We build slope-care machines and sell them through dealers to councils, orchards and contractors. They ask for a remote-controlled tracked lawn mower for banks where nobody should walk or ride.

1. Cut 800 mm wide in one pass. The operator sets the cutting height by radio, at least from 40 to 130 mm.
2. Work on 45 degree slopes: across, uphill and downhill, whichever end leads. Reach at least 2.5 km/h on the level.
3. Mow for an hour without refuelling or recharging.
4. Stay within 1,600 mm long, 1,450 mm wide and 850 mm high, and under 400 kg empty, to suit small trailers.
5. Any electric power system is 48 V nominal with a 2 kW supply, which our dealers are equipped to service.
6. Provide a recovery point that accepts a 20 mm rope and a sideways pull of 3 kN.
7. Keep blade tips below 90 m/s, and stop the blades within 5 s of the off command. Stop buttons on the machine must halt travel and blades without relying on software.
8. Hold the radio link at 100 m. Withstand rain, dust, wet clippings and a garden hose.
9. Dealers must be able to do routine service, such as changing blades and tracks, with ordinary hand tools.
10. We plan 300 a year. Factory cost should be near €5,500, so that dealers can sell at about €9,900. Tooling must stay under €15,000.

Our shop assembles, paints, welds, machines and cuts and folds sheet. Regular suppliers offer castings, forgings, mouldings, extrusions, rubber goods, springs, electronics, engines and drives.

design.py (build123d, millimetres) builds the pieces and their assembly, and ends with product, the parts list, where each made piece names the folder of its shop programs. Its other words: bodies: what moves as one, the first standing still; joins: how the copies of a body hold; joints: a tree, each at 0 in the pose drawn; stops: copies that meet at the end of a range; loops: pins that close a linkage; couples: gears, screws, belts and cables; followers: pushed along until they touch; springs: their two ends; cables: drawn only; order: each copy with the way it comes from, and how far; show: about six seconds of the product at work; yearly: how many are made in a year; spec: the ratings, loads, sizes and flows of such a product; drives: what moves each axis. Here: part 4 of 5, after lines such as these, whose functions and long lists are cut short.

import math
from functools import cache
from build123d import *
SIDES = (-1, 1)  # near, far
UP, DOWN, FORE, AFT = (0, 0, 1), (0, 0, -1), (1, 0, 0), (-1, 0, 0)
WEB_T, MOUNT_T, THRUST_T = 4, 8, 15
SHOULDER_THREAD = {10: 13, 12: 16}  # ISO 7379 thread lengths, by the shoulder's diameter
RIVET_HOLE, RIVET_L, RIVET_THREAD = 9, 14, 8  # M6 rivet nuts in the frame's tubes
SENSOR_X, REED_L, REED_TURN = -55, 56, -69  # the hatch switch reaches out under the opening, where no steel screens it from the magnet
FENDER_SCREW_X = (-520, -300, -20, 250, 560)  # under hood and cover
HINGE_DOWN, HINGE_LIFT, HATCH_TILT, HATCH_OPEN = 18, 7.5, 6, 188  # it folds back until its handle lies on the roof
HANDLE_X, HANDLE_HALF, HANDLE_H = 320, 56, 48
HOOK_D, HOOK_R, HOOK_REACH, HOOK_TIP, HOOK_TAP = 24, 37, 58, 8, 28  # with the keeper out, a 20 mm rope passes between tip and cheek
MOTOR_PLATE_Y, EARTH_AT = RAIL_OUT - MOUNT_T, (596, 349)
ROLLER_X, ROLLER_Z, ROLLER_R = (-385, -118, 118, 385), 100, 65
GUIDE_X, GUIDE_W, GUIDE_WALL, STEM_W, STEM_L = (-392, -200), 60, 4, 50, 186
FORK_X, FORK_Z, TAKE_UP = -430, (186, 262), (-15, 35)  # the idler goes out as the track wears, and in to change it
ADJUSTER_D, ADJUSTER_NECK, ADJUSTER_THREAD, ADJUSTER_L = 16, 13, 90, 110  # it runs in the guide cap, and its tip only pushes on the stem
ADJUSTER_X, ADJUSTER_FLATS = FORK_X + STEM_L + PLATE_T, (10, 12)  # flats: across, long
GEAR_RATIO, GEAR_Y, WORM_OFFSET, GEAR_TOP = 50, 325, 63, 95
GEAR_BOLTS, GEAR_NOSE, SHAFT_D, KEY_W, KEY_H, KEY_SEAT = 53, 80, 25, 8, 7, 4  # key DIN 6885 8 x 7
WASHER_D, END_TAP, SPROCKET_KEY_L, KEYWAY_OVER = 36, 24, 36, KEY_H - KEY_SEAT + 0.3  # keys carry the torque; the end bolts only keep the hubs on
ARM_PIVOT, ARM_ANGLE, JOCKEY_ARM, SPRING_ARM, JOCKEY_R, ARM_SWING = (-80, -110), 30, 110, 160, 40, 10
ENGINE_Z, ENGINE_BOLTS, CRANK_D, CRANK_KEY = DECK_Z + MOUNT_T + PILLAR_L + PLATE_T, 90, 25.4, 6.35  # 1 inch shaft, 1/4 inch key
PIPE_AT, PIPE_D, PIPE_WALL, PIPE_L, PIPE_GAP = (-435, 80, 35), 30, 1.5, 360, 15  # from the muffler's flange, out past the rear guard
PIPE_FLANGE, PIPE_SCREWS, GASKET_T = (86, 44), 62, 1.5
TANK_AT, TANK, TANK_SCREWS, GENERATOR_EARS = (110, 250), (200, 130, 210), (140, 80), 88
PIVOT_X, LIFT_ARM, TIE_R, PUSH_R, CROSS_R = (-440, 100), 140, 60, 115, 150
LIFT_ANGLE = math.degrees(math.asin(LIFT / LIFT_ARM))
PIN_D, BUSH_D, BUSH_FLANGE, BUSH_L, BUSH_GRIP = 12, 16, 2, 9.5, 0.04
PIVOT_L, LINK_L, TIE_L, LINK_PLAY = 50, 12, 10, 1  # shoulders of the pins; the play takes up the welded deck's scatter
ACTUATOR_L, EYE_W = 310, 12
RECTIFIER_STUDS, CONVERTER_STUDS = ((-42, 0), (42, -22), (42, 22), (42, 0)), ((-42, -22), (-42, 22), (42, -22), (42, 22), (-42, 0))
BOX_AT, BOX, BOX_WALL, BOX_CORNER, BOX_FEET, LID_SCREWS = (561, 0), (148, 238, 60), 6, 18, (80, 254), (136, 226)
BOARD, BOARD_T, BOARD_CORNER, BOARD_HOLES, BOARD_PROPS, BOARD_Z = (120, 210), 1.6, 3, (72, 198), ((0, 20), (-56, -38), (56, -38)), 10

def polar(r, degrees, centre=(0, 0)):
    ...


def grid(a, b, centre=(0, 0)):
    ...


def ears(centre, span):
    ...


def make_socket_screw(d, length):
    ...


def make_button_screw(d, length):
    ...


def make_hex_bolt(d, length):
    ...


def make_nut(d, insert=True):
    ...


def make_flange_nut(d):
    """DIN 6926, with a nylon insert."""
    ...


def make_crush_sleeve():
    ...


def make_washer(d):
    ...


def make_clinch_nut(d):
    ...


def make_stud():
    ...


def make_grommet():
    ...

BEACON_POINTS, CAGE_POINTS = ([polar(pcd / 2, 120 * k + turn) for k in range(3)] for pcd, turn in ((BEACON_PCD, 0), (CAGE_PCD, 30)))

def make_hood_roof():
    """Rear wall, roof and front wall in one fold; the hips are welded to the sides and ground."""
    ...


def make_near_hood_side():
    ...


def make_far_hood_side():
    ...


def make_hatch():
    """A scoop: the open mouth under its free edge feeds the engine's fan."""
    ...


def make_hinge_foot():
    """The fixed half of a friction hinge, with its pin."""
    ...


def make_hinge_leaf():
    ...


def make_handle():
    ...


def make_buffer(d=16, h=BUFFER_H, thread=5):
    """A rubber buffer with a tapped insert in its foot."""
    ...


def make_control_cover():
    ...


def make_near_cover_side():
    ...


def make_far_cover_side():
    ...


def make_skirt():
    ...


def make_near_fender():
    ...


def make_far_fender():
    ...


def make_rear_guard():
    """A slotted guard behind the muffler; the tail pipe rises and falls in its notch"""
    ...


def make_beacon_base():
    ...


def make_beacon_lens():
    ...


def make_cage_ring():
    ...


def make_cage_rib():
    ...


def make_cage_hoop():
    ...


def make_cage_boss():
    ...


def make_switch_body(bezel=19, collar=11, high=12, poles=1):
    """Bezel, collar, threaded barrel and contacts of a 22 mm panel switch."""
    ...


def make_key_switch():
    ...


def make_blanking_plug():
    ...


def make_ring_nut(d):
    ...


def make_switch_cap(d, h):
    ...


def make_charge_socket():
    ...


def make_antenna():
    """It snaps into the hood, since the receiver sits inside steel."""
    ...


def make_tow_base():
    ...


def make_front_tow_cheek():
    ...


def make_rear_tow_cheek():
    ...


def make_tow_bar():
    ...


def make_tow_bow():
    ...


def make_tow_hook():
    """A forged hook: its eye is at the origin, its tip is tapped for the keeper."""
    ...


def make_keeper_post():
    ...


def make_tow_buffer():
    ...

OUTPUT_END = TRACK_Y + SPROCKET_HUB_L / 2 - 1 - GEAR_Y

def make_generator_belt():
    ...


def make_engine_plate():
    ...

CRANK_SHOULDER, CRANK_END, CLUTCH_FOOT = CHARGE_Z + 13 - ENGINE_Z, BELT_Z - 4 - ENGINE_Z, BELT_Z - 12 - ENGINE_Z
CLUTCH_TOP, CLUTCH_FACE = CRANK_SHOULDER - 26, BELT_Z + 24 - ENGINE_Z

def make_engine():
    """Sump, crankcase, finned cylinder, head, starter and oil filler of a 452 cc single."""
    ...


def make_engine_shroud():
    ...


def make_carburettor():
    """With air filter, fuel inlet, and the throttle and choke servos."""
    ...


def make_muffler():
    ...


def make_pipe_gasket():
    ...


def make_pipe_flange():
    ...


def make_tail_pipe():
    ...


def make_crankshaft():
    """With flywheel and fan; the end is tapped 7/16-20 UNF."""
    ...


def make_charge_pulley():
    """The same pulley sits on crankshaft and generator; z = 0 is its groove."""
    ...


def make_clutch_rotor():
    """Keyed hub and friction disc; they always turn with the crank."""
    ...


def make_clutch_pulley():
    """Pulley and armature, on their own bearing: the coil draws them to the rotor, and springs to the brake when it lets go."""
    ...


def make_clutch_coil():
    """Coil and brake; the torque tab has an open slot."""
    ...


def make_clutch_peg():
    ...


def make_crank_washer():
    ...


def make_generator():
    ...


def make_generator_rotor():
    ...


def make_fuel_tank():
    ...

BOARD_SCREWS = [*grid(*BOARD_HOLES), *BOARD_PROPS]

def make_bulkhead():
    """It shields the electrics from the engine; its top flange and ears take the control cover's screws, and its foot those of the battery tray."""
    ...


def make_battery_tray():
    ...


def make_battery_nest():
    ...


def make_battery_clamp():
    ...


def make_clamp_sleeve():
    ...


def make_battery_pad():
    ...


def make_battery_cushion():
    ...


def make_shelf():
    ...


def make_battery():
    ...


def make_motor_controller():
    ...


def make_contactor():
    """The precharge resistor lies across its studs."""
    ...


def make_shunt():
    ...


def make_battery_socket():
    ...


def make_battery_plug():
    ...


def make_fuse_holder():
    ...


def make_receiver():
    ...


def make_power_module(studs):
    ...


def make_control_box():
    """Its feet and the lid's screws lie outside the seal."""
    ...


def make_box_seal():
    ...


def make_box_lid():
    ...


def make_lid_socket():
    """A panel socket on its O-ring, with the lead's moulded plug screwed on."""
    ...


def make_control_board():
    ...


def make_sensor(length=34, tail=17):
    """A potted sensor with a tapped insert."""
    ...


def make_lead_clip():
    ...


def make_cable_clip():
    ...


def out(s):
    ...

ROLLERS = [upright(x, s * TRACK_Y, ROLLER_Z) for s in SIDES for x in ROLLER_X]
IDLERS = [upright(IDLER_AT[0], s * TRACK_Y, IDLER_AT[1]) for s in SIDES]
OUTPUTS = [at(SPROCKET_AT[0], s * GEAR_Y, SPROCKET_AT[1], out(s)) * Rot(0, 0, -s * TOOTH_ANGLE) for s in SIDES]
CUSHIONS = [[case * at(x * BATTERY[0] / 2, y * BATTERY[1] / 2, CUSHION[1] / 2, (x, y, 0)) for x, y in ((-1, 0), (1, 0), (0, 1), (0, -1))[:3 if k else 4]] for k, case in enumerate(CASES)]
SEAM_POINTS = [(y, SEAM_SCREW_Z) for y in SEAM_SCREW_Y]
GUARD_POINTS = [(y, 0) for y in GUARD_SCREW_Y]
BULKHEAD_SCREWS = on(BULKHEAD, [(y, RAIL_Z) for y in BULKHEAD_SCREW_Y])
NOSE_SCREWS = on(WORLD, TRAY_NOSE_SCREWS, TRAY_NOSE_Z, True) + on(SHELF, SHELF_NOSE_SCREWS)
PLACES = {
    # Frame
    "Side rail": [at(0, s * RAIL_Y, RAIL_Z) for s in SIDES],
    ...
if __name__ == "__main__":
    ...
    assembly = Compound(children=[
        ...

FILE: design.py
        *[place * make_engine_plate() for place in PLACES["Engine plate"]],  # Engine plate
        *[place * make_engine() for place in PLACES["Engine"]],  # Engine
        *[place * make_engine_shroud() for place in PLACES["Engine shroud"]],  # Engine shroud
        *[place * make_carburettor() for place in PLACES["Carburettor"]],  # Carburettor
        *[place * make_muffler() for place in PLACES["Muffler"]],  # Muffler
        *[place * make_pipe_gasket() for place in PLACES["Pipe gasket"]],  # Pipe gasket
        *[place * make_pipe_flange() for place in PLACES["Pipe flange"]],  # Pipe flange
        *[place * make_tail_pipe() for place in PLACES["Tail pipe"]],  # Tail pipe
        *[place * make_socket_screw(8, 16) for place in PLACES["Pipe screw"]],  # Pipe screw
        *[place * make_crankshaft() for place in PLACES["Crankshaft"]],  # Crankshaft
        *[place * make_socket_screw(10, 25) for place in PLACES["Engine screw"]],  # Engine screw
        *[place * make_charge_pulley() for place in PLACES["Charge pulley"]],  # Charge pulley
        *[place * make_clutch_rotor() for place in PLACES["Clutch rotor"]],  # Clutch rotor
        *[place * make_clutch_pulley() for place in PLACES["Clutch pulley"]],  # Clutch pulley
        *[place * make_clutch_coil() for place in PLACES["Clutch coil"]],  # Clutch coil
        *[place * make_clutch_peg() for place in PLACES["Clutch peg"]],  # Clutch peg
        *[place * make_hex_bolt(10, 65) for place in PLACES["Peg bolt"]],  # Peg bolt
        *[place * make_nut(10) for place in PLACES["Peg nut"]],  # Peg nut
        *[place * make_crank_washer() for place in PLACES["Crank washer"]],  # Crank washer
        *[place * make_hex_bolt(11.1, 38) for place in PLACES["Crank bolt"]],  # Crank bolt
        *[place * make_generator() for place in PLACES["Generator"]],  # Generator
        *[place * make_generator_rotor() for place in PLACES["Generator rotor"]],  # Generator rotor
        *[place * make_washer(8) for place in PLACES["Generator washer"]],  # Generator washer
        *[place * make_socket_screw(8, 20) for place in PLACES["Generator screw"]],  # Generator screw
        *[place * make_generator_belt() for place in PLACES["Generator belt"]],  # Generator belt
        *[place * make_fuel_tank() for place in PLACES["Fuel tank"]],  # Fuel tank
        *[place * make_socket_screw(6, 16) for place in PLACES["Tank screw"]],  # Tank screw
        *[place * make_bulkhead() for place in PLACES["Bulkhead"]],  # Bulkhead
        *[place * make_button_screw(6, 16) for place in PLACES["Bulkhead screw"]],  # Bulkhead screw
        *[place * make_clinch_nut(6) for place in PLACES["Bulkhead nut"]],  # Bulkhead nut
        *[place * make_clinch_nut(5) for place in PLACES["Ear nut"]],  # Ear nut
        *[place * make_clinch_nut(4) for place in PLACES["Module nut"]],  # Module nut
        *[place * make_grommet() for place in PLACES["Grommet"]],  # Grommet
        *[place * make_battery_tray() for place in PLACES["Battery tray"]],  # Battery tray
        *[place * make_battery_nest() for place in PLACES["Battery nest"]],  # Battery nest
        *[place * make_clinch_nut(6) for place in PLACES["Tray nut"]],  # Tray nut
        *[place * make_clinch_nut(4) for place in PLACES["Pack nut"]],  # Pack nut
        *[place * make_button_screw(6, 10) for place in PLACES["Tray screw"]],  # Tray screw
        *[place * make_button_screw(6, 16) for place in PLACES["Nose screw"]],  # Nose screw
        *[place * make_battery() for place in PLACES["Battery"]],  # Battery
        *[place * make_battery() for place in PLACES["Starter battery"]],  # Starter battery
        *[place * make_battery_cushion() for place in PLACES["Battery cushion"]],  # Battery cushion
        *[place * make_clamp_sleeve() for place in PLACES["Clamp sleeve"]],  # Clamp sleeve
        *[place * make_battery_clamp() for place in PLACES["Battery clamp"]],  # Battery clamp
        *[place * make_battery_pad() for place in PLACES["Battery pad"]],  # Battery pad
        *[place * make_socket_screw(6, 110) for place in PLACES["Clamp screw"]],  # Clamp screw
        *[place * make_shelf() for place in PLACES["Shelf"]],  # Shelf
        *[place * make_clinch_nut(4) for place in PLACES["Shelf nut"]],  # Shelf nut
        *[place * make_button_screw(6, 10) for place in PLACES["Shelf screw"]],  # Shelf screw
        *[place * make_motor_controller() for place in PLACES["Motor controller"]],  # Motor controller
        *[place * make_contactor() for place in PLACES["Contactor"]],  # Contactor
        *[place * make_shunt() for place in PLACES["Shunt"]],  # Shunt
        *[place * make_fuse_holder() for place in PLACES["Fuse holder"]],  # Fuse holder
        *[place * make_fuse_holder() for place in PLACES["Starter fuse"]],  # Starter fuse
        *[place * make_battery_socket() for place in PLACES["Battery socket"]],  # Battery socket
        *[place * make_battery_plug() for place in PLACES["Battery plug"]],  # Battery plug
        *[place * make_socket_screw(4, 8) for place in PLACES["Pack screw"]],  # Pack screw
        *[place * make_fuse_holder() for place in PLACES["Charge fuse"]],  # Charge fuse
        *[place * make_fuse_holder() for place in PLACES["Low fuse"]],  # Low fuse
        *[place * make_receiver() for place in PLACES["Receiver"]],  # Receiver
        *[place * make_power_module(RECTIFIER_STUDS) for place in PLACES["Rectifier"]],  # Rectifier
        *[place * make_power_module(CONVERTER_STUDS) for place in PLACES["Converter"]],  # Converter
        *[place * make_socket_screw(4, 8) for place in PLACES["Unit screw"]],  # Unit screw
        *[place * make_control_box() for place in PLACES["Control box"]],  # Control box
        *[place * make_box_seal() for place in PLACES["Box seal"]],  # Box seal
        *[place * make_control_board() for place in PLACES["Control board"]],  # Control board
        *[place * make_socket_screw(3, 8) for place in PLACES["Board screw"]],  # Board screw
        *[place * make_box_lid() for place in PLACES["Box lid"]],  # Box lid
        *[place * make_lid_socket() for place in PLACES["Lid socket"]],  # Lid socket
        *[place * make_ring_nut(16) for place in PLACES["Lid nut"]],  # Lid nut
        *[place * make_socket_screw(4, 12) for place in PLACES["Lid screw"]],  # Lid screw
        *[place * make_button_screw(6, 20) for place in PLACES["Earth screw"]],  # Earth screw
        *[place * make_nut(6) for place in PLACES["Earth nut"]],  # Earth nut
        *[place * make_near_fender() for place in PLACES["Near fender"]],  # Near fender
        *[place * make_far_fender() for place in PLACES["Far fender"]],  # Far fender
        *[place * make_lead_clip() for place in PLACES["Lead clip"]],  # Lead clip
        *[place * make_button_screw(6, 16) for place in PLACES["Fender screw"]],  # Fender screw
        *[place * make_rear_guard() for place in PLACES["Rear guard"]],  # Rear guard
        *[place * make_button_screw(6, 16) for place in PLACES["Guard screw"]],  # Guard screw
        *[place * make_skirt() for place in PLACES["Skirt"]],  # Skirt
        *[place * make_control_cover() for place in PLACES["Control cover"]],  # Control cover
        *[place * make_near_cover_side() for place in PLACES["Near cover side"]],  # Near cover side
        *[place * make_far_cover_side() for place in PLACES["Far cover side"]],  # Far cover side
        *[place * make_washer(6) for place in PLACES["Cover washer"]],  # Cover washer
        *[place * make_socket_screw(6, 12) for place in PLACES["Cover screw"]],  # Cover screw
        *[place * make_socket_screw(6, 20) for place in PLACES["Seam screw"]],  # Seam screw
        *[place * make_button_screw(5, 8) for place in PLACES["Ear screw"]],  # Ear screw
        *[place * make_key_switch() for place in PLACES["Key switch"]],  # Key switch
        *[place * make_switch_cap(27, 10) for place in PLACES["Key knob"]],  # Key knob
        *[place * make_switch_body() for place in PLACES["Stop switch"]],  # Stop switch
        *[place * make_switch_cap(27, 9) for place in PLACES["Stop mushroom"]],  # Stop mushroom
        *[place * make_switch_body(18, 15, 17) for place in PLACES["Side stop switch"]],  # Side stop switch
        *[place * make_switch_cap(33, 12) for place in PLACES["Side stop knob"]],  # Side stop knob
        *[place * make_charge_socket() for place in PLACES["Charge socket"]],  # Charge socket
        *[place * make_ring_nut(22) for place in PLACES["Switch nut"]],  # Switch nut
        *[place * make_ring_nut(30) for place in PLACES["Socket nut"]],  # Socket nut
        *[place * make_blanking_plug() for place in PLACES["Blanking plug"]],  # Blanking plug
        *[place * make_beacon_base() for place in PLACES["Beacon base"]],  # Beacon base
        *[place * make_beacon_lens() for place in PLACES["Beacon lens"]],  # Beacon lens
        *[place * make_button_screw(5, 10) for place in PLACES["Beacon screw"]],  # Beacon screw
        *[place * make_cage_ring() for place in PLACES["Cage ring"]],  # Cage ring
        *[place * make_cage_rib() for place in PLACES["Cage rib"]],  # Cage rib
        *[place * make_cage_hoop() for place in PLACES["Cage hoop"]],  # Cage hoop
        *[place * make_cage_boss() for place in PLACES["Cage boss"]],  # Cage boss
        *[place * make_clinch_nut(4) for place in PLACES["Cage nut"]],  # Cage nut
        *[place * make_button_screw(4, 8) for place in PLACES["Cage screw"]],  # Cage screw
        *[place * make_hood_roof() for place in PLACES["Hood roof"]],  # Hood roof
        *[place * make_near_hood_side() for place in PLACES["Near hood side"]],  # Near hood side
        *[place * make_far_hood_side() for place in PLACES["Far hood side"]],  # Far hood side
        *[place * make_stud() for place in PLACES["Hood stud"]],  # Hood stud
        *[place * make_flange_nut(6) for place in PLACES["Hood nut"]],  # Hood nut
        *[place * make_antenna() for place in PLACES["Antenna"]],  # Antenna
        *[place * make_sensor(REED_L, 7) for place in PLACES["Hatch switch"]],  # Hatch switch
        *[place * make_sensor() for place in PLACES["Heat sensor"]],  # Heat sensor
        *[place * make_cable_clip() for place in PLACES["Cable clip"]],  # Cable clip
        *[place * make_button_screw(4, 8) for place in PLACES["Roof screw"]],  # Roof screw
        *[place * make_clinch_nut(4) for place in PLACES["Foot nut"]],  # Foot nut
        *[place * make_hinge_foot() for place in PLACES["Hinge foot"]],  # Hinge foot
        *[place * make_hinge_leaf() for place in PLACES["Hinge leaf"]],  # Hinge leaf
        *[place * make_button_screw(4, 6) for place in PLACES["Foot screw"]],  # Foot screw
        *[place * make_hatch() for place in PLACES["Hatch"]],  # Hatch
        *[place * make_clinch_nut(4) for place in PLACES["Leaf nut"]],  # Leaf nut
        *[place * make_button_screw(4, 6) for place in PLACES["Leaf screw"]],  # Leaf screw
        *[place * make_handle() for place in PLACES["Handle"]],  # Handle
        *[place * make_button_screw(6, 12) for place in PLACES["Handle screw"]],  # Handle screw
        *[place * make_buffer() for place in PLACES["Buffer"]],  # Buffer
        *[place * make_buffer(16, 20) for place in PLACES["Hatch magnet"]],  # Hatch magnet
        *[place * make_socket_screw(5, 10) for place in PLACES["Buffer screw"]],  # Buffer screw
        *[place * make_tow_base() for place in PLACES["Tow base"]],  # Tow base
        *[place * make_front_tow_cheek() for place in PLACES["Front tow cheek"]],  # Front tow cheek
        *[place * make_rear_tow_cheek() for place in PLACES["Rear tow cheek"]],  # Rear tow cheek
        *[place * make_tow_bar() for place in PLACES["Tow bar"]],  # Tow bar
        *[place * make_tow_bow() for place in PLACES["Tow bow"]],  # Tow bow
        *[place * make_keeper_post() for place in PLACES["Keeper post"]],  # Keeper post
        *[place * make_tow_hook() for place in PLACES["Tow hook"]],  # Tow hook
        *[place * make_hex_bolt(16, 45) for place in PLACES["Hook bolt"]],  # Hook bolt
        *[place * make_hex_bolt(10, 140) for place in PLACES["Keeper bolt"]],  # Keeper bolt
        *[place * make_hex_bolt(12, 170) for place in PLACES["Cross bolt"]],  # Cross bolt
        *[place * make_hex_bolt(10, 20) for place in PLACES["Cheek bolt"]],  # Cheek bolt
        *[place * make_tow_buffer() for place in PLACES["Tow buffer"]],  # Tow buffer
        *[place * make_button_screw(6, 25) for place in PLACES["Tow buffer screw"]],  # Tow buffer screw
        *[place * make_crush_sleeve() for place in PLACES["Crush sleeve"]],  # Crush sleeve
        *[place * make_hex_bolt(10, 55) for place in PLACES["Tow screw"]],  # Tow screw
        *[place * make_nut(10) for place in PLACES["Tow nut"]],  # Tow nut
    ])


# ======== The product ========

GREY, BLACK, RED, ZINC, BRIGHT = "#3c4047 paint", "#1d1e20 paint", "#d3161e paint", "zinc steel", "stainless steel"
S235, DC01, C45, ALLOY_STEEL, STAINLESS = "mild steel S235", "steel DC01", "steel C45", "alloy steel 42CrMo4", "stainless steel 304"
IRON, ALLOY, SHEET_ALLOY, BEARING_STEEL = "ductile iron", "aluminium A380", "aluminium 5052-H32", "bearing steel 100Cr6"
GEARMOTOR = "brushless motor 48 V 1.5 kW, IP65, with brake on a sealed 50:1 worm gearbox"
ACTUATOR = "linear actuator 12 V 48 W, 1500 N, stroke 100, self-locking, with limit switches"
PETROL_ENGINE = "petrol engine 452 cc 11 kW, vertical shaft, with 12 V starter, fuel pump, two 5 V 1.5 A servos and muffler with spark arrester"
CLUTCH = "electric blade clutch-brake 12 V 48 W with B section pulley"
ALTERNATOR = "permanent-magnet generator 48 V 2 kW"
JOCKEY = "flat idler pulley 80 with sealed ball bearing"
HINGE = "stainless friction hinge 55, 4 N m"
KEY_SWITCH = "rotary main switch 22 mm, two poles, 12 V 10 A"
STOP_BUTTON = "latching mushroom stop button 22 mm, normally closed, 12 V 10 A"
SIDE_BUTTON = "latching side stop button 22 mm, normally closed, 12 V 10 A"
BEACON_LAMP = "amber LED beacon 12 V 5 W"
PACK_CONNECTOR = "two-pole battery socket and plug 120 A, IP67, latching, keyed for its voltage"
CONTROL_BOX = "polycarbonate box 148 x 238 x 60, IP66, with feet, threaded inserts and foam seal"


def made(folder, material, finish, **more):
    return {"folder": folder, "material": material, "finish": finish, **more}


def bought(name, finish=None, material=None, grams=None, **more):
    return {key: value for key, value in {"bought": name, "finish": finish, "material": material, "grams": grams, **more}.items() if value}


def thread(d, start, length, male=False):
    return {"male": male, "d": d, "pitch": {3: 0.5, 4: 0.7, 5: 0.8, 6: 1, 8: 1.25, 10: 1.5, 16: 2}[d], "from": list(start), "to": [*start[:2], start[2] + length]}


def panel_thread(d, male=True):
    return {"male": male, "d": d, "pitch": 1, "from": [0, 0, 0], "to": [0, 0, -14 if male else 5]}


def shoulder_screw(d, length, grams):
    return bought(f"shoulder screw ISO 7379 {d} x {length}, M{d - 2} x {SHOULDER_THREAD[d]}, with locking patch", "steel", ALLOY_STEEL, grams, threads=[thread(d - 2, (0, 0, 0), -SHOULDER_THREAD[d], male=True)])


def gear_threads(s):
    y = MOTOR_PLATE_Y - GEAR_Y
    return [{"male": False, "d": 10, "pitch": 1.5, "from": [x, s * y, z], "to": [x, s * (y - 16), z]} for x, z in grid(2 * GEAR_BOLTS, 2 * GEAR_BOLTS)]


PIECES = {
    "Side rail": made("side_rail", S235, GREY),
    "Front cross member": made("front_cross_member", S235, GREY),
    "Rear cross member": made("rear_cross_member", S235, GREY),
    "Nose member": made("nose_member", S235, GREY),
    "Post": made("post", S235, GREY),
    "Outrigger": made("outrigger", S235, GREY),
    "Fender arm": made("fender_arm", S235, GREY),
    "Tow arm": made("tow_arm", S235, GREY),
    "Motor plate": made("motor_plate", S235, GREY),
    "Arm gusset": made("arm_gusset", S235, GREY),
    "Pivot boss": made("pivot_boss", S235, GREY),
    "Actuator bracket": made("actuator_bracket", S235, GREY),
    "Roller beam": made("roller_beam", S235, GREY),
    "Doubler": made("doubler", S235, GREY),
    "Diaphragm": made("diaphragm", S235, GREY),
    "Beam cap": made("beam_cap", S235, GREY),
    "Top bracket": made("top_bracket", S235, GREY),
    "Guide tube": made("guide_tube", S235, GREY),
    "Guide cap": made("guide_cap", S235, GREY, threads=[thread(ADJUSTER_D, (0, 0, 0), THRUST_T)]),
    "Guide gusset": made("guide_gusset", S235, GREY),
    "Rivet nut": bought("flush rivet nut M6, grip 3", ZINC, S235, 4, threads=[thread(6, (0, 0, RIVET_THREAD - RIVET_L), -RIVET_THREAD)]),
    "Fork stem": made("fork_stem", S235, GREY),
    "Wear strip": made("wear_strip", DC01, GREY),
    "Stem plate": made("stem_plate", S235, GREY),
    "Fork back": made("fork_back", S235, GREY),
    "Fork cheek": made("fork_cheek", S235, GREY),
    "Adjuster screw": made("adjuster_screw", C45, ZINC, threads=[thread(ADJUSTER_D, (0, 0, 0), ADJUSTER_THREAD, male=True)]),
    "Lock nut": bought("ISO4032 M16"),
    "Roller": made("roller", IRON, BLACK),
    "Idler": made("idler", IRON, BLACK),
    "Axle": made("axle", C45, ZINC),
    "Wheel bearing inner": bought("sealed ball bearing 6204-2RS", "steel", BEARING_STEEL, 35),
    "Wheel bearing outer": bought("sealed ball bearing 6204-2RS", "steel", BEARING_STEEL, 72),
    "Axle spacer": made("axle_spacer", S235, ZINC),
    "Axle washer": bought("ISO7089 M12", BRIGHT),
    "Axle screw": bought("ISO4762 M12x25", BRIGHT),
    "Top roller": made("top_roller", C45, ZINC),
    "Top axle": made("top_axle", C45, ZINC),
    "Top bearing inner": bought("sealed ball bearing 6202-2RS", "steel", BEARING_STEEL, 15),
    "Top bearing outer": bought("sealed ball bearing 6202-2RS", "steel", BEARING_STEEL, 30),
    "Top spacer": bought("steel spacer ring 15 x 20 x 3", ZINC, S235, 3),
    "Top axle screw": bought("ISO4762 M8x16", BRIGHT),
    "Near gear case": bought(GEARMOTOR, "aluminium", ALLOY, 4200, threads=gear_threads(-1)),
    "Far gear case": bought(GEARMOTOR, "aluminium", ALLOY, 4200, threads=gear_threads(1)),
    "Output shaft": bought(GEARMOTOR, "steel", C45, 2200, threads=[thread(10, (0, 0, OUTPUT_END), -END_TAP)]),
    "Motor": bought(GEARMOTOR, "aluminium", ALLOY, 4600),
    "Motor brake": bought(GEARMOTOR, "black plastic", ALLOY, 900),
    "Motor rotor": bought(GEARMOTOR, "steel", C45, 2100),
    "Gearmotor screw": bought("ISO4762 M10x25", BRIGHT),
    "Sprocket key": bought("parallel key DIN 6885 A 8 x 7 x 36", "steel", C45, 15),
    "Sprocket": made("sprocket", IRON, BLACK),
    "End washer": made("end_washer", S235, ZINC),
    "End bolt": bought("hexagon bolt M10 x 25, 10.9, with locking patch", ZINC, ALLOY_STEEL, 26, threads=[thread(10, (0, 0, 0), -25, male=True)]),
    "Track": bought("rubber track 170 x 72 x 42 with steel cords", "#2b2b2d rubber", "rubber NR", 13000),
    "Rear lever": made("rear_lever", S235, GREY),
    "Front lever": made("front_lever", S235, GREY),
    "Lever hub": made("lever_hub", S235, GREY),
    "Link boss": made("link_boss", S235, GREY),
    "Cross tube": made("cross_tube", S235, GREY),
    "Tie bar": made("tie_bar", S235, GREY),
    "Bush": bought("flanged sintered bronze bush 12 x 16 x 9.5", "bronze", "sintered bronze", 8),
    "Pivot shim": bought("shim rings DIN 988 12 x 18, a pack of 2 mm", "steel", "spring steel", 2),
    "Pivot screw": shoulder_screw(PIN_D, PIVOT_L, 68),
    "Tie screw": shoulder_screw(PIN_D, TIE_L, 33),
    "Link screw": shoulder_screw(PIN_D, LINK_L, 34),
    "Actuator": bought(ACTUATOR, "aluminium", ALLOY, 1100),
    "Actuator rod": bought(ACTUATOR, "chrome", ALLOY, 300),
    "Actuator screw": shoulder_screw(10, EYE_W, 21),
    "Deck": made("deck", S235, GREY),
    "Hanger": made("hanger", S235, GREY),
    "Hanger rib": made("hanger_rib", S235, GREY),
    "Deck rib": made("deck_rib", S235, GREY),
    "Stringer": made("stringer", S235, GREY),
    "Pillar pad": made("pillar_pad", S235, GREY),
    "Deck lug": made("deck_lug", S235, GREY),
    "Flap": made("flap", "rubber NR", "black rubber"),
    "Flap strip": made("flap_strip", S235, GREY),
    "Flap screw": bought("ISO7380 M6x20", BRIGHT),
    "Flap nut": bought("ISO7040 M6"),
    "Spindle housing": made("spindle_housing", S235, ZINC),
    "Spindle": made("spindle", C45, ZINC),
    "Spindle bearing inner": bought("sealed ball bearing 6205-2RS C3", "steel", BEARING_STEEL, 44),
    "Spindle bearing outer": bought("sealed ball bearing 6205-2RS C3", "steel", BEARING_STEEL, 84),
    "Housing screw": bought("ISO4762 M8x20", BRIGHT),
    "Housing nut": bought("ISO7040 M8"),
    "Spindle key": bought("parallel key DIN 6885 A 8 x 7 x 22", "steel", C45, 9),
    "Blade hub": made("blade_hub", S235, BLACK),
    "Blade carrier": made("blade_carrier", S235, BLACK),
    "Blade": made("blade", "wear steel 450 HB", BLACK),
    "Blade sleeve": made("blade_sleeve", ALLOY_STEEL, ZINC),
    "Blade bolt": bought("ISO10642 M10x30", "blackened steel", ALLOY_STEEL),
    "Blade nut": bought("flange lock nut DIN 6926 M10, class 10", ZINC, C45, 14, threads=[thread(10, (0, 0, 0), 13.5)]),
    "Spindle pulley": bought("V-belt pulley B section 112, bore 25, keyed", "blackened steel", "cast iron", 900),
    "Jockey arm": made("jockey_arm", S235, GREY),
    "Jockey core": bought(JOCKEY, "steel", C45, 140),
    "Jockey pulley": bought(JOCKEY, ZINC, S235, 280),
    "Jockey bolt": bought("ISO4017 M10x45", BRIGHT),
    "Jockey spring": made("jockey_spring", "spring steel", ZINC),
    "Spring anchor": shoulder_screw(10, EYE_W, 21),
    "Cutter belt": bought("cogged aramid V-belt BX section, 17 x 11", "black rubber", "rubber CR", 280),
    "Pillar": made("pillar", C45, ZINC),
    "Pillar screw": bought("ISO4762 M10x30", BRIGHT),
    "Engine plate": made("engine_plate", S235, GREY),
    "Engine": bought(PETROL_ENGINE, "aluminium", ALLOY, 22500, threads=[thread(10, (*p, 0), 26) for p in grid(2 * ENGINE_BOLTS, 2 * ENGINE_BOLTS)]),
    "Engine shroud": bought(PETROL_ENGINE, "black plastic", "PA6-GF30", 1500),
    "Carburettor": bought(PETROL_ENGINE, "black plastic", ALLOY, 1200),
    "Muffler": bought(PETROL_ENGINE, "blackened steel", S235, 2300, threads=[{"male": False, "d": 8, "pitch": 1.25, "from": [PIPE_AT[0], y, z], "to": [PIPE_AT[0] + 10, y, z]} for y, z in ears(PIPE_AT[1:], PIPE_SCREWS)]),
    "Pipe gasket": bought("exhaust gasket, graphite on steel, 1.5", "blackened steel", S235, 12),
    "Pipe flange": made("pipe_flange", STAINLESS, BRIGHT),
    "Tail pipe": made("tail_pipe", STAINLESS, BRIGHT),
    "Pipe screw": bought("ISO4762 M8x16", BRIGHT),
    "Crankshaft": bought(PETROL_ENGINE, "steel", C45, 10500, threads=[{"male": False, "d": 11.1, "pitch": 1.27, "from": [0, 0, CRANK_END], "to": [0, 0, CRANK_END + 32]}]),
    "Engine screw": bought("ISO4762 M10x25", BRIGHT),
    "Charge pulley": bought("V-belt pulley A section 104, bore 25.4, keyed", "blackened steel", "cast iron", 600),
    "Clutch rotor": bought(CLUTCH, ZINC, S235, 1200),
    "Clutch pulley": bought(CLUTCH, ZINC, S235, 1400),
    "Clutch coil": bought(CLUTCH, "blackened steel", S235, 1200),
    "Clutch peg": bought("steel spacer 10.5 x 20 x 45", ZINC, S235, 80),
    "Peg bolt": bought("ISO4017 M10x65", BRIGHT),
    "Peg nut": bought("ISO7040 M10"),
    "Crank washer": bought("clutch washer 11.5 x 36 x 4", ZINC, C45, 28),
    "Crank bolt": bought("hexagon bolt 7/16-20 UNF x 1 1/2", ZINC, ALLOY_STEEL, 40, threads=[{"male": True, "d": 11.1, "pitch": 1.27, "from": [0, 0, 0], "to": [0, 0, -38]}]),
    "Generator": bought(ALTERNATOR, "aluminium", ALLOY, 4300, threads=[thread(8, (s * GENERATOR_EARS, 0, 0), 14) for s in SIDES]),
    "Generator rotor": bought(ALTERNATOR, "steel", C45, 2200, threads=[thread(10, (0, 0, CLUTCH_TOP + 1), END_TAP)]),
    "Generator washer": bought("ISO7089 M8", BRIGHT),
    "Generator screw": bought("ISO4762 M8x20", BRIGHT),
    "Generator belt": bought("V-belt A section, 13 x 8", "black rubber", "rubber CR", 90),
    "Fuel tank": bought("petrol tank 5 L with vented cap, tap and filter", "white plastic", "HDPE", 800, threads=[thread(6, (*p, 0), 12) for p in grid(*TANK_SCREWS)]),
    "Tank screw": bought("ISO4762 M6x16", BRIGHT),
    "Bulkhead": made("bulkhead", DC01, GREY),
    "Bulkhead screw": bought("ISO7380 M6x16", BRIGHT),
    "Bulkhead nut": bought("CLINCH M6"),
    "Ear nut": bought("CLINCH M5"),
    "Module nut": bought("CLINCH M4"),
    "Grommet": bought("open rubber grommet 26 x 32", "black rubber", "rubber EPDM", 6),
    "Battery tray": made("battery_tray", DC01, GREY),
    "Battery nest": made("battery_nest", S235, GREY),
    "Tray nut": bought("CLINCH M6"),
    "Pack nut": bought("CLINCH M4"),
    "Tray screw": bought("ISO7380 M6x10", BRIGHT),
    "Nose screw": bought("ISO7380 M6x16", BRIGHT),
    "Battery": bought("sealed lead-acid battery 12 V 12 Ah", "black plastic", "ABS", 3600),
    "Starter battery": bought("sealed lead-acid starter battery 12 V 12 Ah", "black plastic", "ABS", 3600),
    "Battery cushion": bought("self-adhesive foam pad 60 x 30 x 3", "black rubber", "foam", 1),
    "Clamp sleeve": made("clamp_sleeve", S235, ZINC),
    "Battery clamp": made("battery_clamp", DC01, GREY),
    "Battery pad": bought("self-adhesive foam strip 36 x 10", "black rubber", "foam", 25),
    "Clamp screw": bought("ISO4762 M6x110", BRIGHT),

    "Shelf": made("shelf", SHEET_ALLOY, "aluminium"),
    "Shelf nut": bought("CLINCH M4"),
    "Shelf screw": bought("ISO7380 M6x10", BRIGHT),
    "Motor controller": bought("potted brushless motor controller 48 V 50 A, peak set to 40 A, IP67, with Hall inputs, enable input and brake output", "aluminium", ALLOY, 900),
    "Contactor": bought("sealed DC contactor 48 V 100 A, coil 12 V, with mirror contact and 470 ohm 10 W precharge resistor", "black plastic", "PBT-GF30", 420),
    "Shunt": bought("current shunt 100 A 50 mV with sealed sense plug", "black plastic", "PBT-GF30", 90),
    "Fuse holder": bought("bolt-down fuse 100 A 58 V in sealed holder", "black plastic", "PBT-GF30", 90),
    "Starter fuse": bought("bolt-down fuse 150 A 32 V in sealed holder", "black plastic", "PBT-GF30", 90),
    "Battery socket": bought(PACK_CONNECTOR, "black plastic", "PC", 90),
    "Battery plug": bought(PACK_CONNECTOR, "black plastic", "PC", 60),
    "Pack screw": bought("ISO4762 M4x8", BRIGHT),
    "Charge fuse": bought("bolt-down fuse 5 A 58 V in sealed holder", "black plastic", "PBT-GF30", 90),
    "Low fuse": bought("bolt-down fuse 30 A 32 V in sealed holder", "black plastic", "PBT-GF30", 90),
    "Receiver": bought("waterproof radio receiver 2.4 GHz 5 V, 10 channels, with failsafe", "black plastic", "ABS", 25),
    "Rectifier": bought("potted three-phase rectifier regulator 56 V 40 A, battery current limited to 3.5 A by a shunt input", "aluminium", ALLOY, 500),
    "Converter": bought("potted DC converter 48 V to 13.8 V 20 A, common negative, with remote on-off and fused input lead", "aluminium", ALLOY, 500),
    "Unit screw": bought("ISO4762 M4x8", BRIGHT),
    "Control box": bought(CONTROL_BOX, "light grey plastic", "PC", 450, threads=[*(thread(3, (*p, BOARD_Z), -8) for p in BOARD_SCREWS), *(thread(4, (*p, BOX[2]), -12) for p in grid(*LID_SCREWS))]),
    "Box seal": bought(CONTROL_BOX, "black rubber", "foam", 3),
    "Control board": made("control_board", "FR4", "green"),
    "Board screw": bought("ISO4762 M3x8", BRIGHT),
    "Box lid": made("box_lid", SHEET_ALLOY, "aluminium"),
    "Lid socket": bought("panel socket and plug M12, IP67, 16 A a pin, keyed, with O-ring and pigtail", "black plastic", "PA6-GF30", 25, threads=[panel_thread(16)]),
    "Lid nut": bought("ring nut M16 x 1", "black plastic", "PA6-GF30", 2, threads=[panel_thread(16, False)]),
    "Lid screw": bought("ISO4762 M4x12", BRIGHT),
    "Earth screw": bought("ISO7380 M6x20", BRIGHT),
    "Earth nut": bought("ISO7040 M6"),
    "Near fender": made("near_fender", DC01, GREY),
    "Far fender": made("far_fender", DC01, GREY),
    "Lead clip": bought("P-clip 5 for M6", ZINC, S235, 4),
    "Fender screw": bought("ISO7380 M6x16", BRIGHT),
    "Rear guard": made("rear_guard", DC01, GREY),
    "Guard screw": bought("ISO7380 M6x16", BRIGHT),
    "Skirt": made("skirt", DC01, GREY),
    "Control cover": made("control_cover", DC01, GREY),
    "Near cover side": made("near_cover_side", DC01, GREY),
    "Far cover side": made("far_cover_side", DC01, GREY),
    "Cover washer": bought("ISO7089 M6", BRIGHT),
    "Cover screw": bought("ISO4762 M6x12", BRIGHT),
    "Seam screw": bought("ISO4762 M6x20", BRIGHT),
    "Ear screw": bought("ISO7380 M5x8", BRIGHT),
    "Key switch": bought(KEY_SWITCH, "black plastic", "PA6-GF30", 50, threads=[panel_thread(22)]),
    "Key knob": bought(KEY_SWITCH, "black plastic", "PA6-GF30", 10),
    "Stop switch": bought(STOP_BUTTON, "black plastic", "PA6-GF30", 50, threads=[panel_thread(22)]),
    "Stop mushroom": bought(STOP_BUTTON, "#d8202a plastic", "PA6-GF30", 8),
    "Side stop switch": bought(SIDE_BUTTON, "#d8202a plastic", "PA6-GF30", 55, threads=[panel_thread(22)]),
    "Side stop knob": bought(SIDE_BUTTON, "black plastic", "PA6-GF30", 10),
    "Charge socket": bought("capped panel charging socket, keyed for a 56 V 3 A charger", "black plastic", "PA6-GF30", 60, threads=[panel_thread(30)]),
    "Switch nut": bought("ring nut M22 x 1", "black plastic", "PA6-GF30", 3, threads=[panel_thread(22, False)]),
    "Socket nut": bought("ring nut M30 x 1", "black plastic", "PA6-GF30", 4, threads=[panel_thread(30, False)]),
    "Blanking plug": bought("snap-in blanking plug for a 10 hole", "black plastic", "LDPE", 1),
    "Beacon base": bought(BEACON_LAMP, "black plastic", "ABS", 180, threads=[thread(5, (*p, 0), 12) for p in BEACON_POINTS]),
    "Beacon lens": bought(BEACON_LAMP, "#ff7a10 plastic", "PC", 90),
    "Beacon screw": bought("ISO7380 M5x10", BRIGHT),
    "Cage ring": made("cage_ring", STAINLESS, BRIGHT),
    "Cage rib": made("cage_rib", STAINLESS, BRIGHT),
    "Cage hoop": made("cage_hoop", STAINLESS, BRIGHT),
    "Cage boss": made("cage_boss", STAINLESS, BRIGHT),
    "Cage nut": bought("CLINCH M4"),
    "Cage screw": bought("ISO7380 M4x8", BRIGHT),
    "Hood roof": made("hood_roof", DC01, GREY),
    "Near hood side": made("near_hood_side", DC01, GREY),
    "Far hood side": made("far_hood_side", DC01, GREY),
    "Hood stud": bought("STUD M6x14"),
    "Hood nut": bought("flange lock nut DIN 6926 M6", ZINC, S235, 4, threads=[thread(6, (0, 0, 0), 9.1)]),
    "Antenna": bought("snap-in panel antenna 2.4 GHz, hole 22, with coaxial lead", "black plastic", "TPE", 12),
    "Hatch switch": bought("reed switch 12 V 0.5 A, potted", "black plastic", "ABS", 14, threads=[thread(4, (0, 0, 0), 9)]),
    "Heat sensor": bought("NTC temperature sensor 10k, potted", "black plastic", "PBT-GF30", 10, threads=[thread(4, (0, 0, 0), 9)]),
    "Cable clip": bought("screw-on cable clip 6", "black plastic", "PA6", 3, threads=[thread(4, (0, 0, 0), 9)]),
    "Roof screw": bought("ISO7380 M4x8", BRIGHT),
    "Foot nut": bought("CLINCH M4"),
    "Hinge foot": bought(HINGE, BRIGHT, STAINLESS, 70),
    "Hinge leaf": bought(HINGE, BRIGHT, STAINLESS, 45),
    "Foot screw": bought("ISO7380 M4x6", BRIGHT),
    "Hatch": made("hatch", DC01, GREY),
    "Leaf nut": bought("CLINCH M4"),
    "Leaf screw": bought("ISO7380 M4x6", BRIGHT),
    "Handle": bought("bridge handle 112 with M6 inserts", "black plastic", "PA6-GF30", 60, threads=[thread(6, (0, s * HANDLE_HALF, 0), 14) for s in SIDES]),
    "Handle screw": bought("ISO7380 M6x12", BRIGHT),
    "Buffer": bought("rubber buffer 16 x 40 with M5 insert", "black rubber", "rubber EPDM", 14, threads=[thread(5, (0, 0, 0), 12)]),
    "Hatch magnet": bought("pot magnet 16 x 20, tapped M5", BRIGHT, S235, 26, threads=[thread(5, (0, 0, 0), 12)]),
    "Buffer screw": bought("ISO4762 M5x10", BRIGHT),
    "Tow base": made("tow_base", S235, RED),
    "Front tow cheek": made("front_tow_cheek", S235, RED),
    "Rear tow cheek": made("rear_tow_cheek", S235, RED),
    "Tow bar": made("tow_bar", S235, RED),
    "Tow bow": made("tow_bow", S235, RED),
    "Keeper post": made("keeper_post", S235, RED),
    "Tow hook": bought("forged eye hook 24, 1 t, tapped for a keeper", RED, ALLOY_STEEL, 850, threads=[{"male": False, "d": 10, "pitch": 1.5, "from": [2 * HOOK_R, HOOK_TIP, 0], "to": [2 * HOOK_R, HOOK_TIP + HOOK_TAP, 0]}]),
    "Hook bolt": bought("ISO4017 M16x45", BRIGHT),
    "Keeper bolt": bought("ISO4017 M10x140", BRIGHT),
    "Cross bolt": bought("ISO4017 M12x170", "blackened steel"),
    "Cheek bolt": bought("ISO4017 M10x20", BRIGHT),
    "Tow buffer": bought("rubber buffer 36 x 14 with steel washer", "black rubber", "rubber EPDM", 20),
    "Tow buffer screw": bought("ISO7380 M6x25", BRIGHT),
    "Crush sleeve": bought("steel spacer 10.5 x 20 x 24", ZINC, S235, 43),
    "Tow screw": bought("ISO4017 M10x55", BRIGHT),
    "Tow nut": bought("ISO7040 M10"),
}


def every(*pieces):
    return [f"{piece}-{k + 1}" for piece in pieces for k in range(len(PLACES[piece]))]


def some(piece, *numbers):
    return [f"{piece}-{k}" for k in numbers]


def share(k, n, *pieces):
    """The k-th of n equal shares of each piece's copies."""
    return [copy for piece in pieces for copy in every(piece)[k * len(PLACES[piece]) // n:(k + 1) * len(PLACES[piece]) // n]]


def place_of(copy):
    piece, number = copy.rsplit("-", 1)
    return PLACES[piece][int(number) - 1]


def where(copy, x=0, y=0, z=0):
    return [round(v, 3) for v in (place_of(copy) * Pos(x, y, z)).position]


def axis_of(copy):
    return [round(v, 6) + 0.0 for v in Plane(place_of(copy)).z_dir]


def joined(how, copies, others):
    """Each of the copies is joined to the nearest of the others."""
    return [[copy, min(others, key=lambda other: math.dist(where(copy), where(other))), how] for copy in copies]


def hinge(name, parent, copy, axis=(0, 1, 0), **more):
    """A hinge at the origin of a copy; it moves the body of its own name."""
    return {"name": name, "type": "hinge", "on": parent, "moves": name, "at": where(copy), "axis": list(axis), **more}


def put(copies, way=UP, travel=100):
    return {"put": copies, "from": list(way), "travel": travel}


def fit(copies, travel=30, sign=1):
    """Steps that bring each copy in along its own z."""
    ways = {}
    for copy in copies:
        ways.setdefault(tuple(sign * v + 0.0 for v in axis_of(copy)), []).append(copy)
    return [put(names, way, travel) for way, names in ways.items()]


def reach(copies, *moves):
    """A step for copies that come in round a corner."""
    return {"put": copies, "path": [list(move) for move in moves]}


def from_sides(copies, travel, sign=1):
    """Steps that bring copies in from their own side of the mower, or from its middle."""
    return [put([copy for copy in copies if s * where(copy)[1] > 0], out(sign * s), travel) for s in SIDES]


def group(name, steps, way=UP, travel=200):
    return [{"group": name, "steps": steps}, put([f"@{name}"], way, travel)]


def wheel_steps(wheel, axle_copy, bearing, k, spacer=None):
    """One bearing is pressed to its shoulder, the axle follows, the second is pressed by both rings to the axle's collar, and the spacers are slipped on."""
    first, second = ([f"{bearing} inner-{n}", f"{bearing} outer-{n}"] for n in (2 * k + 2, 2 * k + 1))
    spacers = fit(some(spacer, 2 * k + 1, 2 * k + 2)) if spacer else []
    return [{"put": [wheel]}, put(first, axis_of(first[0]), 50), put([axle_copy], axis_of(second[0]), 130), put(second, axis_of(second[0]), 60), *spacers]


NAMES = ("near", "far")
WHEELS = len(ROLLERS + IDLERS)
STROKE = [round(math.dist(polar(PUSH_R, 90 + s * LIFT_ANGLE), (ACTUATOR_L, PUSH_R)) - ACTUATOR_L, 1) for s in SIDES]
BUSHES = {"hub": every("Bush")[:8], "jockey": every("Bush")[8:10], "hanger": every("Bush")[10:14], "tie": every("Bush")[14:]}

BODIES = {
    "frame": [],
    "rear levers": [*every("Rear lever", "Cross tube"), *some("Lever hub", 1, 2), *BUSHES["hub"][:4], *share(0, 2, "Link boss", "Link screw", "Tie screw"), *some("Actuator screw", 1, 2)],
    # Belts and tracks run round their wheels, but are listed with the body that carries them
    "deck": [*every("Deck", "Hanger", "Hanger rib", "Deck rib", "Stringer", "Pillar pad", "Deck lug", "Flap", "Flap strip", "Flap screw", "Flap nut", "Spindle housing", "Spindle bearing outer", "Housing screw", "Housing nut", "Jockey spring", "Spring anchor",
                    "Cutter belt", "Generator belt", "Pillar", "Pillar screw", "Engine plate", "Engine", "Engine shroud", "Carburettor", "Muffler", "Pipe gasket", "Pipe flange", "Tail pipe", "Pipe screw",
                    "Engine screw", "Clutch coil", "Clutch peg", "Peg bolt", "Peg nut", "Generator", "Generator washer", "Generator screw", "Fuel tank", "Tank screw"), *BUSHES["hanger"], "Pivot boss-5", "Pivot shim-5", "Pivot screw-5"],
    "crank": [*every("Crankshaft", "Clutch rotor", "Crank washer", "Crank bolt"), "Charge pulley-1"],
    "clutch": ["Clutch pulley-1"],
    "generator": ["Generator rotor-1", "Charge pulley-2", "End washer-7", "End bolt-7"],
    "jockey arm": [*every("Jockey arm", "Jockey core", "Jockey bolt"), "Lever hub-5", *BUSHES["jockey"]],
    "jockey": ["Jockey pulley-1"],
    "hatch": every("Hatch", "Hinge leaf", "Leaf nut", "Leaf screw", "Handle", "Handle screw", "Buffer", "Hatch magnet", "Buffer screw"),
}
JOINTS = [
    hinge("rear levers", "frame", "Rear lever-1", range=[-math.ceil(LIFT_ANGLE), math.ceil(LIFT_ANGLE)]),
    hinge("deck", "rear levers", "Hanger-1"),
    hinge("crank", "deck", "Crankshaft-1", DOWN),
    hinge("clutch", "deck", "Clutch pulley-1", DOWN),
    hinge("generator", "deck", "Generator rotor-1", DOWN),
    hinge("jockey arm", "deck", "Jockey arm-1", DOWN, range=[0, ARM_SWING]),
    hinge("jockey", "jockey arm", "Jockey pulley-1", DOWN),
    hinge("hatch", "frame", "Hinge leaf-1", (0, -1, 0), range=[0, HATCH_OPEN], holds_by=["Hinge foot-1", "Hinge leaf-1"]),
]
LOOPS, DRIVES, FOLLOWERS, STOPS = [], [], [], [{"joint": "hatch", "at": HATCH_OPEN, "between": ["Handle-1", "Hood roof-1"]}, {"joint": "jockey arm", "at": ARM_SWING, "between": ["Jockey arm-1", "Deck lug-2"]}]
COUPLES = [{"follows": "generator", "drive": "crank", "between": ["Charge pulley-2", "Charge pulley-1"], "belt": "Generator belt-1"},
           {"follows": "clutch", "drive": "crank", "ratio": 1, "between": ["Clutch pulley-1", "Clutch rotor-1"], "friction": True},  # while its coil is fed
           {"follows": "jockey", "drive": "clutch", "between": ["Jockey pulley-1", "Clutch pulley-1"], "belt": "Cutter belt-1", "crossed": True}]

for k, side in enumerate(NAMES):
    n, wheel, track = k + 1, len(ROLLERS) + k, f"Track-{k + 1}"
    BODIES |= {
        f"{side} sprocket": [*share(k, 2, "Output shaft", "Sprocket key", "Sprocket"), f"End washer-{n}", f"End bolt-{n}"],
        f"{side} motor": [f"Motor rotor-{n}"],
        f"{side} fork": [*share(k, 2, "Fork stem", "Wear strip", "Stem plate", "Fork back", "Fork cheek"), *share(wheel, WHEELS, "Axle", "Wheel bearing inner", "Axle spacer", "Axle washer", "Axle screw")],
        f"{side} adjuster": [f"Adjuster screw-{n}"],
        f"{side} lock nut": [f"Lock nut-{n}"],
        f"{side} idler": [f"Idler-{n}", *share(wheel, WHEELS, "Wheel bearing outer")],
        f"{side} top roller": share(k, 2, "Top roller", "Top bearing outer"),
        f"{side} front lever": [f"Front lever-{n}", f"Lever hub-{n + 2}", *BUSHES["hub"][4 + 2 * k:6 + 2 * k], f"Link boss-{n + 2}", f"Link screw-{n + 2}", f"Tie screw-{n + 2}"],
        f"{side} tie bar": [f"Tie bar-{n}", *BUSHES["tie"][k::2]],
        f"{side} actuator": [f"Actuator-{n}"],
        f"{side} lift": [f"Actuator rod-{n}"],
        f"spindle {n}": [*share(k, 2, "Spindle", "Spindle bearing inner", "Spindle key", "Blade hub", "Blade carrier", "Blade sleeve", "Blade bolt", "Blade nut", "Spindle pulley"),
                         *some("End washer", 2 * n + 1, 2 * n + 2), *some("End bolt", 2 * n + 1, 2 * n + 2)],
    }
    JOINTS += [
        hinge(f"{side} sprocket", "frame", f"Sprocket-{n}"),
        hinge(f"{side} motor", "frame", f"Motor rotor-{n}", UP),
        {**hinge(f"{side} adjuster", "frame", f"Adjuster screw-{n}", FORE), "type": "screw", "pitch": 2, "range": [360 * way / 2 for way in TAKE_UP],
         "after": {f"{side} lock nut": 360 * (1 - TAKE_UP[0]) / 2}, "holds_by": [f"Lock nut-{n}", f"Guide cap-{n}"]},
        {**hinge(f"{side} lock nut", f"{side} adjuster", f"Lock nut-{n}", FORE), "type": "screw", "pitch": 2, "range": [0, 360 * (ADJUSTER_X + ADJUSTER_THREAD - GUIDE_X[1] - THRUST_T) / 2], "comes_out": True},
        {**hinge(f"{side} fork", "frame", f"Fork stem-{n}", FORE), "type": "slide", "range": list(TAKE_UP)},
        hinge(f"{side} idler", f"{side} fork", f"Idler-{n}"),
        hinge(f"{side} top roller", "frame", f"Top roller-{n}"),
        hinge(f"{side} front lever", "frame", f"Front lever-{n}"),
        hinge(f"{side} tie bar", "rear levers", BUSHES["tie"][k]),
        hinge(f"{side} actuator", "frame", f"Actuator-{n}"),
        {**hinge(f"{side} lift", f"{side} actuator", f"Actuator rod-{n}", AFT), "type": "slide", "range": STROKE},
        hinge(f"spindle {n}", "deck", f"Spindle-{n}", DOWN),
    ]
    LOOPS += [{"between": bodies, "at": where(copy), "axis": [0, 1, 0]} for bodies, copy in (
        ([f"{side} lift", "rear levers"], f"Actuator rod-{n}"), ([f"{side} front lever", "deck"], f"Hanger-{n + 2}"), ([f"{side} tie bar", f"{side} front lever"], BUSHES["tie"][k + 2]))]
    COUPLES += [
        {"follows": f"{side} motor", "drive": f"{side} sprocket", "ratio": GEAR_RATIO, "between": [f"Motor rotor-{n}", f"Output shaft-{n}"], "unit": True},
        {"follows": f"{side} idler", "drive": f"{side} sprocket", "between": [f"Idler-{n}", f"Sprocket-{n}"], "belt": track},
        {"follows": f"{side} top roller", "drive": f"{side} sprocket", "between": [f"Top roller-{n}", f"Sprocket-{n}"], "belt": track},
        {"follows": f"spindle {n}", "drive": "clutch", "between": [f"Spindle pulley-{n}", "Clutch pulley-1"], "belt": "Cutter belt-1"},
    ]
    FOLLOWERS.append({"joint": f"{side} fork", "between": [f"Stem plate-{n}", f"Adjuster screw-{n}"], "pushed": True})  # the screw pushes it out, and the track's pull keeps it on the screw
    for j in range(len(ROLLER_X)):
        index, name = k * len(ROLLER_X) + j, f"{side} roller {j + 1}"
        BODIES[name] = [f"Roller-{index + 1}", *share(index, WHEELS, "Wheel bearing outer")]
        JOINTS.append(hinge(name, "frame", f"Roller-{index + 1}"))
        COUPLES.append({"follows": name, "drive": f"{side} sprocket", "between": [f"Roller-{index + 1}", f"Sprocket-{n}"], "belt": track})
    for j in (2 * k + 1, 2 * k + 2):
        BODIES[f"blade {j}"] = [f"Blade-{j}"]
        JOINTS.append(hinge(f"blade {j}", f"spindle {n}", f"Blade-{j}", DOWN, slack=True))
    DRIVES += [  # 1.5 kW at 3000 rpm is 4.8 N m at 36 A; through 50:1 at 70 per cent, 166 N m and 60 rpm, and 180 N m at the controller's 40 A
        {"joint": f"{side} sprocket", "by": [f"Motor-{n}", f"Motor rotor-{n}"], "rated": 166, "peak": 180, "speed": 360, "brake": True},
        {"joint": f"{side} lift", "by": [f"Actuator-{n}", f"Actuator rod-{n}"], "rated": 1500, "peak": 1500, "speed": 10, "brake": True},
    ]
DRIVES.append({"joint": "crank", "by": ["Engine-1", "Crankshaft-1"], "rated": 29, "peak": 31, "speed": 21600})

RAILS, BEAMS, CAPS = every("Side rail"), every("Roller beam"), every("Beam cap")
CUSHIONED = list(zip(every("Battery cushion"), (case for case, places in zip(every("Battery", "Starter battery"), CUSHIONS) for _ in places)))
RIVETED = [tube for tube, screws in (*((rail, FENDER_SCREW_X) for rail in RAILS), ("Rear cross member-1", GUARD_POINTS), ("Front cross member-1", BULKHEAD_SCREWS),
                                     ("Nose member-1", NOSE_SCREWS + SEAM_POINTS)) for _ in screws]
JOINS = [
    # MIG welds of the frame, the forks, the levers, the deck and the towing gear
    *([member, rail, "weld"] for member in every("Front cross member", "Rear cross member") for rail in RAILS),
    *(["Nose member-1", plate, "weld"] for plate in every("Motor plate")),
    *joined("weld", [*every("Post", "Fender arm", "Tow arm", "Motor plate", "Actuator bracket"), *some("Pivot boss", 1, 2, 3, 4)], RAILS),
    *joined("weld", some("Post", 2, 4), every("Motor plate")),
    *([gusset, other, "weld"] for gusset in every("Arm gusset") for other in ("Tow arm-1", "Side rail-2", "Motor plate-2")),
    *joined("weld", every("Outrigger"), every("Post")),
    *joined("weld", every("Outrigger"), every("Doubler")),
    *joined("weld", every("Doubler", "Diaphragm", "Beam cap"), BEAMS),
    *joined("weld", every("Top bracket", "Guide tube", "Guide gusset"), CAPS),
    *joined("weld", every("Guide cap", "Guide gusset"), every("Guide tube")),
    *joined("weld", every("Wear strip", "Stem plate", "Fork back"), every("Fork stem")),
    *joined("weld", every("Fork cheek"), every("Fork back")),
    *joined("weld", every("Lever hub"), every("Rear lever", "Front lever", "Jockey arm")),
    *joined("weld", every("Rear lever"), every("Cross tube")),
    *joined("weld", every("Link boss"), every("Rear lever", "Front lever")),
    *joined("weld", [*every("Hanger", "Hanger rib", "Deck rib", "Stringer", "Pillar pad", "Deck lug"), "Pivot boss-5"], every("Deck")),
    *joined("weld", every("Hanger"), every("Stringer")),
    *joined("weld", [*every("Stringer"), *some("Pillar pad", 3, 4)], every("Deck rib")),
    *joined("weld", every("Hanger rib"), every("Hanger")),
    *joined("weld", some("Hanger rib", 3, 4), some("Pillar pad", 1, 2)),
    *joined("weld", every("Blade hub"), every("Blade carrier")),
    *([cheek, other, "weld"] for cheek in every("Front tow cheek", "Rear tow cheek") for other in every("Tow base", "Tow bar", "Tow bow")),
    ["Keeper post-1", "Front tow cheek-1", "weld"],
    ["Battery nest-1", "Battery tray-1", "weld"],
    # TIG welds of the hood, the control cover, the cage and the tail pipe
    ["Tail pipe-1", "Pipe flange-1", "weld"],
    *joined("weld", every("Near hood side", "Far hood side"), every("Hood roof")),
    *joined("weld", every("Near cover side", "Far cover side"), every("Control cover")),
    *([rib, other, "weld"] for rib in every("Cage rib") for other in every("Cage ring", "Cage hoop", "Cage boss")),
    # Bearings, bushes and self-clinching fasteners; screws with neither locking patch nor nylon-insert nut go in with thread locker, which no join lists
    *joined("press", every("Wheel bearing outer"), every("Roller", "Idler")),
    *joined("press", every("Top bearing outer"), every("Top roller")),
    *joined("press", every("Spindle bearing outer"), every("Spindle housing")),
    *joined("press", every("Spindle bearing inner"), every("Spindle")),
    *joined("press", BUSHES["hub"] + BUSHES["jockey"], every("Lever hub")),
    *joined("press", BUSHES["hanger"], every("Hanger")),
    *joined("press", BUSHES["tie"], every("Tie bar")),
    *(join for nuts, sheet in ((("Bulkhead nut", "Ear nut", "Module nut"), "Bulkhead"), (("Tray nut", "Pack nut"), "Battery tray"), (("Shelf nut",), "Shelf"), (("Cage nut",), "Control cover"), (("Foot nut",), "Hood roof"),
                               (("Leaf nut",), "Hatch")) for join in joined("press", every(*nuts), every(sheet))),
    *joined("press", share(0, 2, "Hood stud"), ["Near hood side-1"]),
    *joined("press", share(1, 2, "Hood stud"), ["Far hood side-1"]),
    *([f"Rivet nut-{k + 1}", tube, "crimp"] for k, tube in enumerate(RIVETED)),
    ["Antenna-1", "Hood roof-1", "snap"],
    ["Blanking plug-1", "Control cover-1", "snap"],
    ["Battery pad-1", "Battery clamp-1", "glue"],
    *([cushion, case, "glue"] for cushion, case in CUSHIONED),
    ["Jockey spring-1", "Spring anchor-1", "linked"],
]

FRAME_STEPS = [
    {"put": RAILS}, put(every("Front cross member", "Rear cross member")), put(every("Post"), DOWN), put(every("Motor plate"), FORE, 350), put(every("Nose member"), FORE),
    *fit(some("Pivot boss", 1, 2, 3, 4), 50), *from_sides(every("Actuator bracket"), 40, -1), *from_sides(every("Fender arm", "Tow arm", "Outrigger"), 60), put(every("Arm gusset"), DOWN, 45),
    *(step for k, s in enumerate(SIDES) for step in group(f"beam {k + 1}", [{"put": [BEAMS[k]]}, put(share(k, 2, "Diaphragm"), DOWN, 130), put(share(k, 2, "Doubler"), out(-s), 20)], out(s), 150)),
    *from_sides(CAPS, 150), *from_sides(every("Guide tube"), 150), put(every("Guide cap"), FORE, 40), put(every("Guide gusset"), UP, 70), put(every("Top bracket"), UP, 40),
    *fit(every("Rivet nut"), 20),
]
GEAR_STEPS = [
    *(step for k in range(len(ROLLERS)) for step in group(f"roller {k + 1}", wheel_steps(f"Roller-{k + 1}", f"Axle-{k + 1}", "Wheel bearing", k, "Axle spacer"), DOWN, 150)),
    *fit(every("Axle washer")[:2 * len(ROLLERS)], 10), *fit(every("Axle screw")[:2 * len(ROLLERS)]),
    *(step for k in range(2) for step in group(f"top roller {k + 1}", wheel_steps(f"Top roller-{k + 1}", f"Top axle-{k + 1}", "Top bearing", k, "Top spacer"), FORE, 120)),
    *fit(every("Top axle screw"), 20),
]
TRACK_STEPS = []
for k, s in enumerate(SIDES):
    n, wheel = k + 1, len(ROLLERS) + k
    GEAR_STEPS += [
        *fit([f"Adjuster screw-{n}"], 60), *fit([f"Lock nut-{n}"], 80),
        *group(f"fork {n}", [
            {"put": [f"Fork back-{n}"]}, put([f"Fork stem-{n}"], FORE), *fit(share(k, 2, "Wear strip"), 10), put([f"Stem plate-{n}"], FORE), put(share(k, 2, "Fork cheek"), AFT, 220),
            *group(f"idler {n}", wheel_steps(f"Idler-{n}", f"Axle-{wheel + 1}", "Wheel bearing", wheel, "Axle spacer"), AFT),
            *fit(share(wheel, WHEELS, "Axle washer"), 10), *fit(share(wheel, WHEELS, "Axle screw"))], AFT),
        put([f"{NAMES[k].title()} gear case-1", *share(k, 2, "Output shaft", "Motor", "Motor brake", "Motor rotor")], out(-s), 200),
        *fit(share(k, 2, "Gearmotor screw"), 25),
    ]
    TRACK_STEPS += [  # last, when the nuts under the fenders are tight
        put([f"Sprocket key-{n}"], Plane(OUTPUTS[k]).x_dir, 15), put([f"Sprocket-{n}"], out(s), 60), *fit([f"End washer-{n}"]), *fit([f"End bolt-{n}"]),
        {"put": [f"Track-{n}"], "in_place": "wound"},  # an endless track, levered over its wheels while the idler is drawn in
    ]
DECK_STEPS = [
    {"put": ["Deck-1"]}, put([*every("Hanger", "Deck rib", "Deck lug"), "Pivot boss-5"]), put(every("Pillar pad")), put(every("Hanger rib")), *from_sides(every("Stringer"), 30), *fit(BUSHES["hanger"], 15, -1),
    *fit(every("Flap")), *fit(every("Flap strip")), *fit(every("Flap screw")), *fit(every("Flap nut"), 15),
    *(step for k in range(2) for step in group(f"spindle unit {k + 1}", wheel_steps(f"Spindle housing-{k + 1}", f"Spindle-{k + 1}", "Spindle bearing", k))),
    *fit(every("Housing screw")), *fit(every("Housing nut")), *(put([key], Plane(place_of(key)).x_dir, 15) for key in every("Spindle key")),
    put(every("Spindle pulley"), UP, 50),
    *(step for k in range(2) for step in group(f"rotor {k + 1}", [
        {"put": [f"Blade carrier-{k + 1}"]}, put([f"Blade hub-{k + 1}"]), put(share(k, 2, "Blade"), DOWN), put(share(k, 2, "Blade sleeve"), DOWN),
        *fit(share(k, 2, "Blade bolt"), 40), *fit(share(k, 2, "Blade nut"))], DOWN, 80)),
    *fit(some("End washer", 3, 4, 5, 6)), *fit(some("End bolt", 3, 4, 5, 6)),
    *group("jockey unit", [{"put": ["Jockey arm-1"]}, *fit(["Lever hub-5"], 15), *fit(BUSHES["jockey"], 15, -1), put(["Jockey core-1", "Jockey pulley-1"]), *fit(["Jockey bolt-1"], 60)]),
    *fit(["Pivot shim-5"], 10), *fit(["Pivot screw-5"], 70), put(["Jockey spring-1"]), *fit(every("Spring anchor")),  # the spring is hooked into the arm and pulled over its anchor
    *group("power unit", [
        {"put": ["Engine plate-1"]}, put(every("Pillar"), DOWN), *fit(share(0, 2, "Pillar screw")), *fit(every("Clutch peg")), *fit(every("Peg bolt"), 70), *fit(every("Peg nut"), 20),
        put(every("Engine", "Engine shroud", "Carburettor", "Muffler", "Crankshaft"), UP, 150), *fit(every("Engine screw")),
        *fit(every("Pipe gasket"), 10), *group("tail pipe set", [{"put": ["Pipe flange-1"]}, *fit(every("Tail pipe"))], AFT, 30), *fit(every("Pipe screw"), 20),
        put(every("Generator", "Generator rotor"), UP, 200), *fit(every("Generator washer")), *fit(every("Generator screw")), put(every("Fuel tank"), out(1), 150), *fit(every("Tank screw")),
        put(every("Charge pulley"), DOWN, 130), *fit(["End washer-7"]), *fit(["End bolt-7"]), {"put": ["Generator belt-1"], "in_place": "wound"},
        put(every("Clutch rotor", "Clutch pulley", "Clutch coil"), DOWN, 130), *fit(["Crank washer-1"]), *fit(["Crank bolt-1"], 50)], UP, 350),
    *fit(share(1, 2, "Pillar screw")), {"put": ["Cutter belt-1"], "in_place": "wound"},  # both belts are endless, and are slipped on with jockey or generator drawn back
]
LIFT_STEPS = [
    *group("rear lever set", [{"put": ["Cross tube-1"]}, *from_sides(every("Rear lever"), 30), *from_sides(some("Lever hub", 1, 2), 40), *fit(some("Link boss", 1, 2), 10), *fit(BUSHES["hub"][:4], 15, -1)]),
    *(step for k in range(2) for step in group(f"front lever set {k + 1}", [{"put": [f"Front lever-{k + 1}"]}, *fit([f"Lever hub-{k + 3}"], 40), *fit([f"Link boss-{k + 3}"], 10), *fit(BUSHES["hub"][4 + 2 * k:6 + 2 * k], 15, -1)])),
    put(some("Pivot shim", 1, 2, 3, 4), UP, 40), *fit(some("Pivot screw", 1, 2, 3, 4), 70),
    *group("deck unit", DECK_STEPS, DOWN, 700), *fit(every("Link screw"), 30),
    *(step for k in range(2) for step in group(f"tie bar set {k + 1}", [{"put": [f"Tie bar-{k + 1}"]}, *fit(BUSHES["tie"][k::2], 15, -1)])),
    *fit(every("Tie screw"), 30), *(put(share(k, 2, "Actuator", "Actuator rod")) for k in range(2)), *fit(every("Actuator screw"), 28),
]
BULKHEAD_STEPS = [
    {"group": "bulkhead set", "steps": [{"put": ["Bulkhead-1"]}, *fit(every("Bulkhead nut", "Ear nut", "Module nut"), 8), *fit(every("Grommet"), 15)]},
    reach(["@bulkhead set"], (10, 0, 0), (0, 0, 350)), *fit(every("Bulkhead screw")),
]
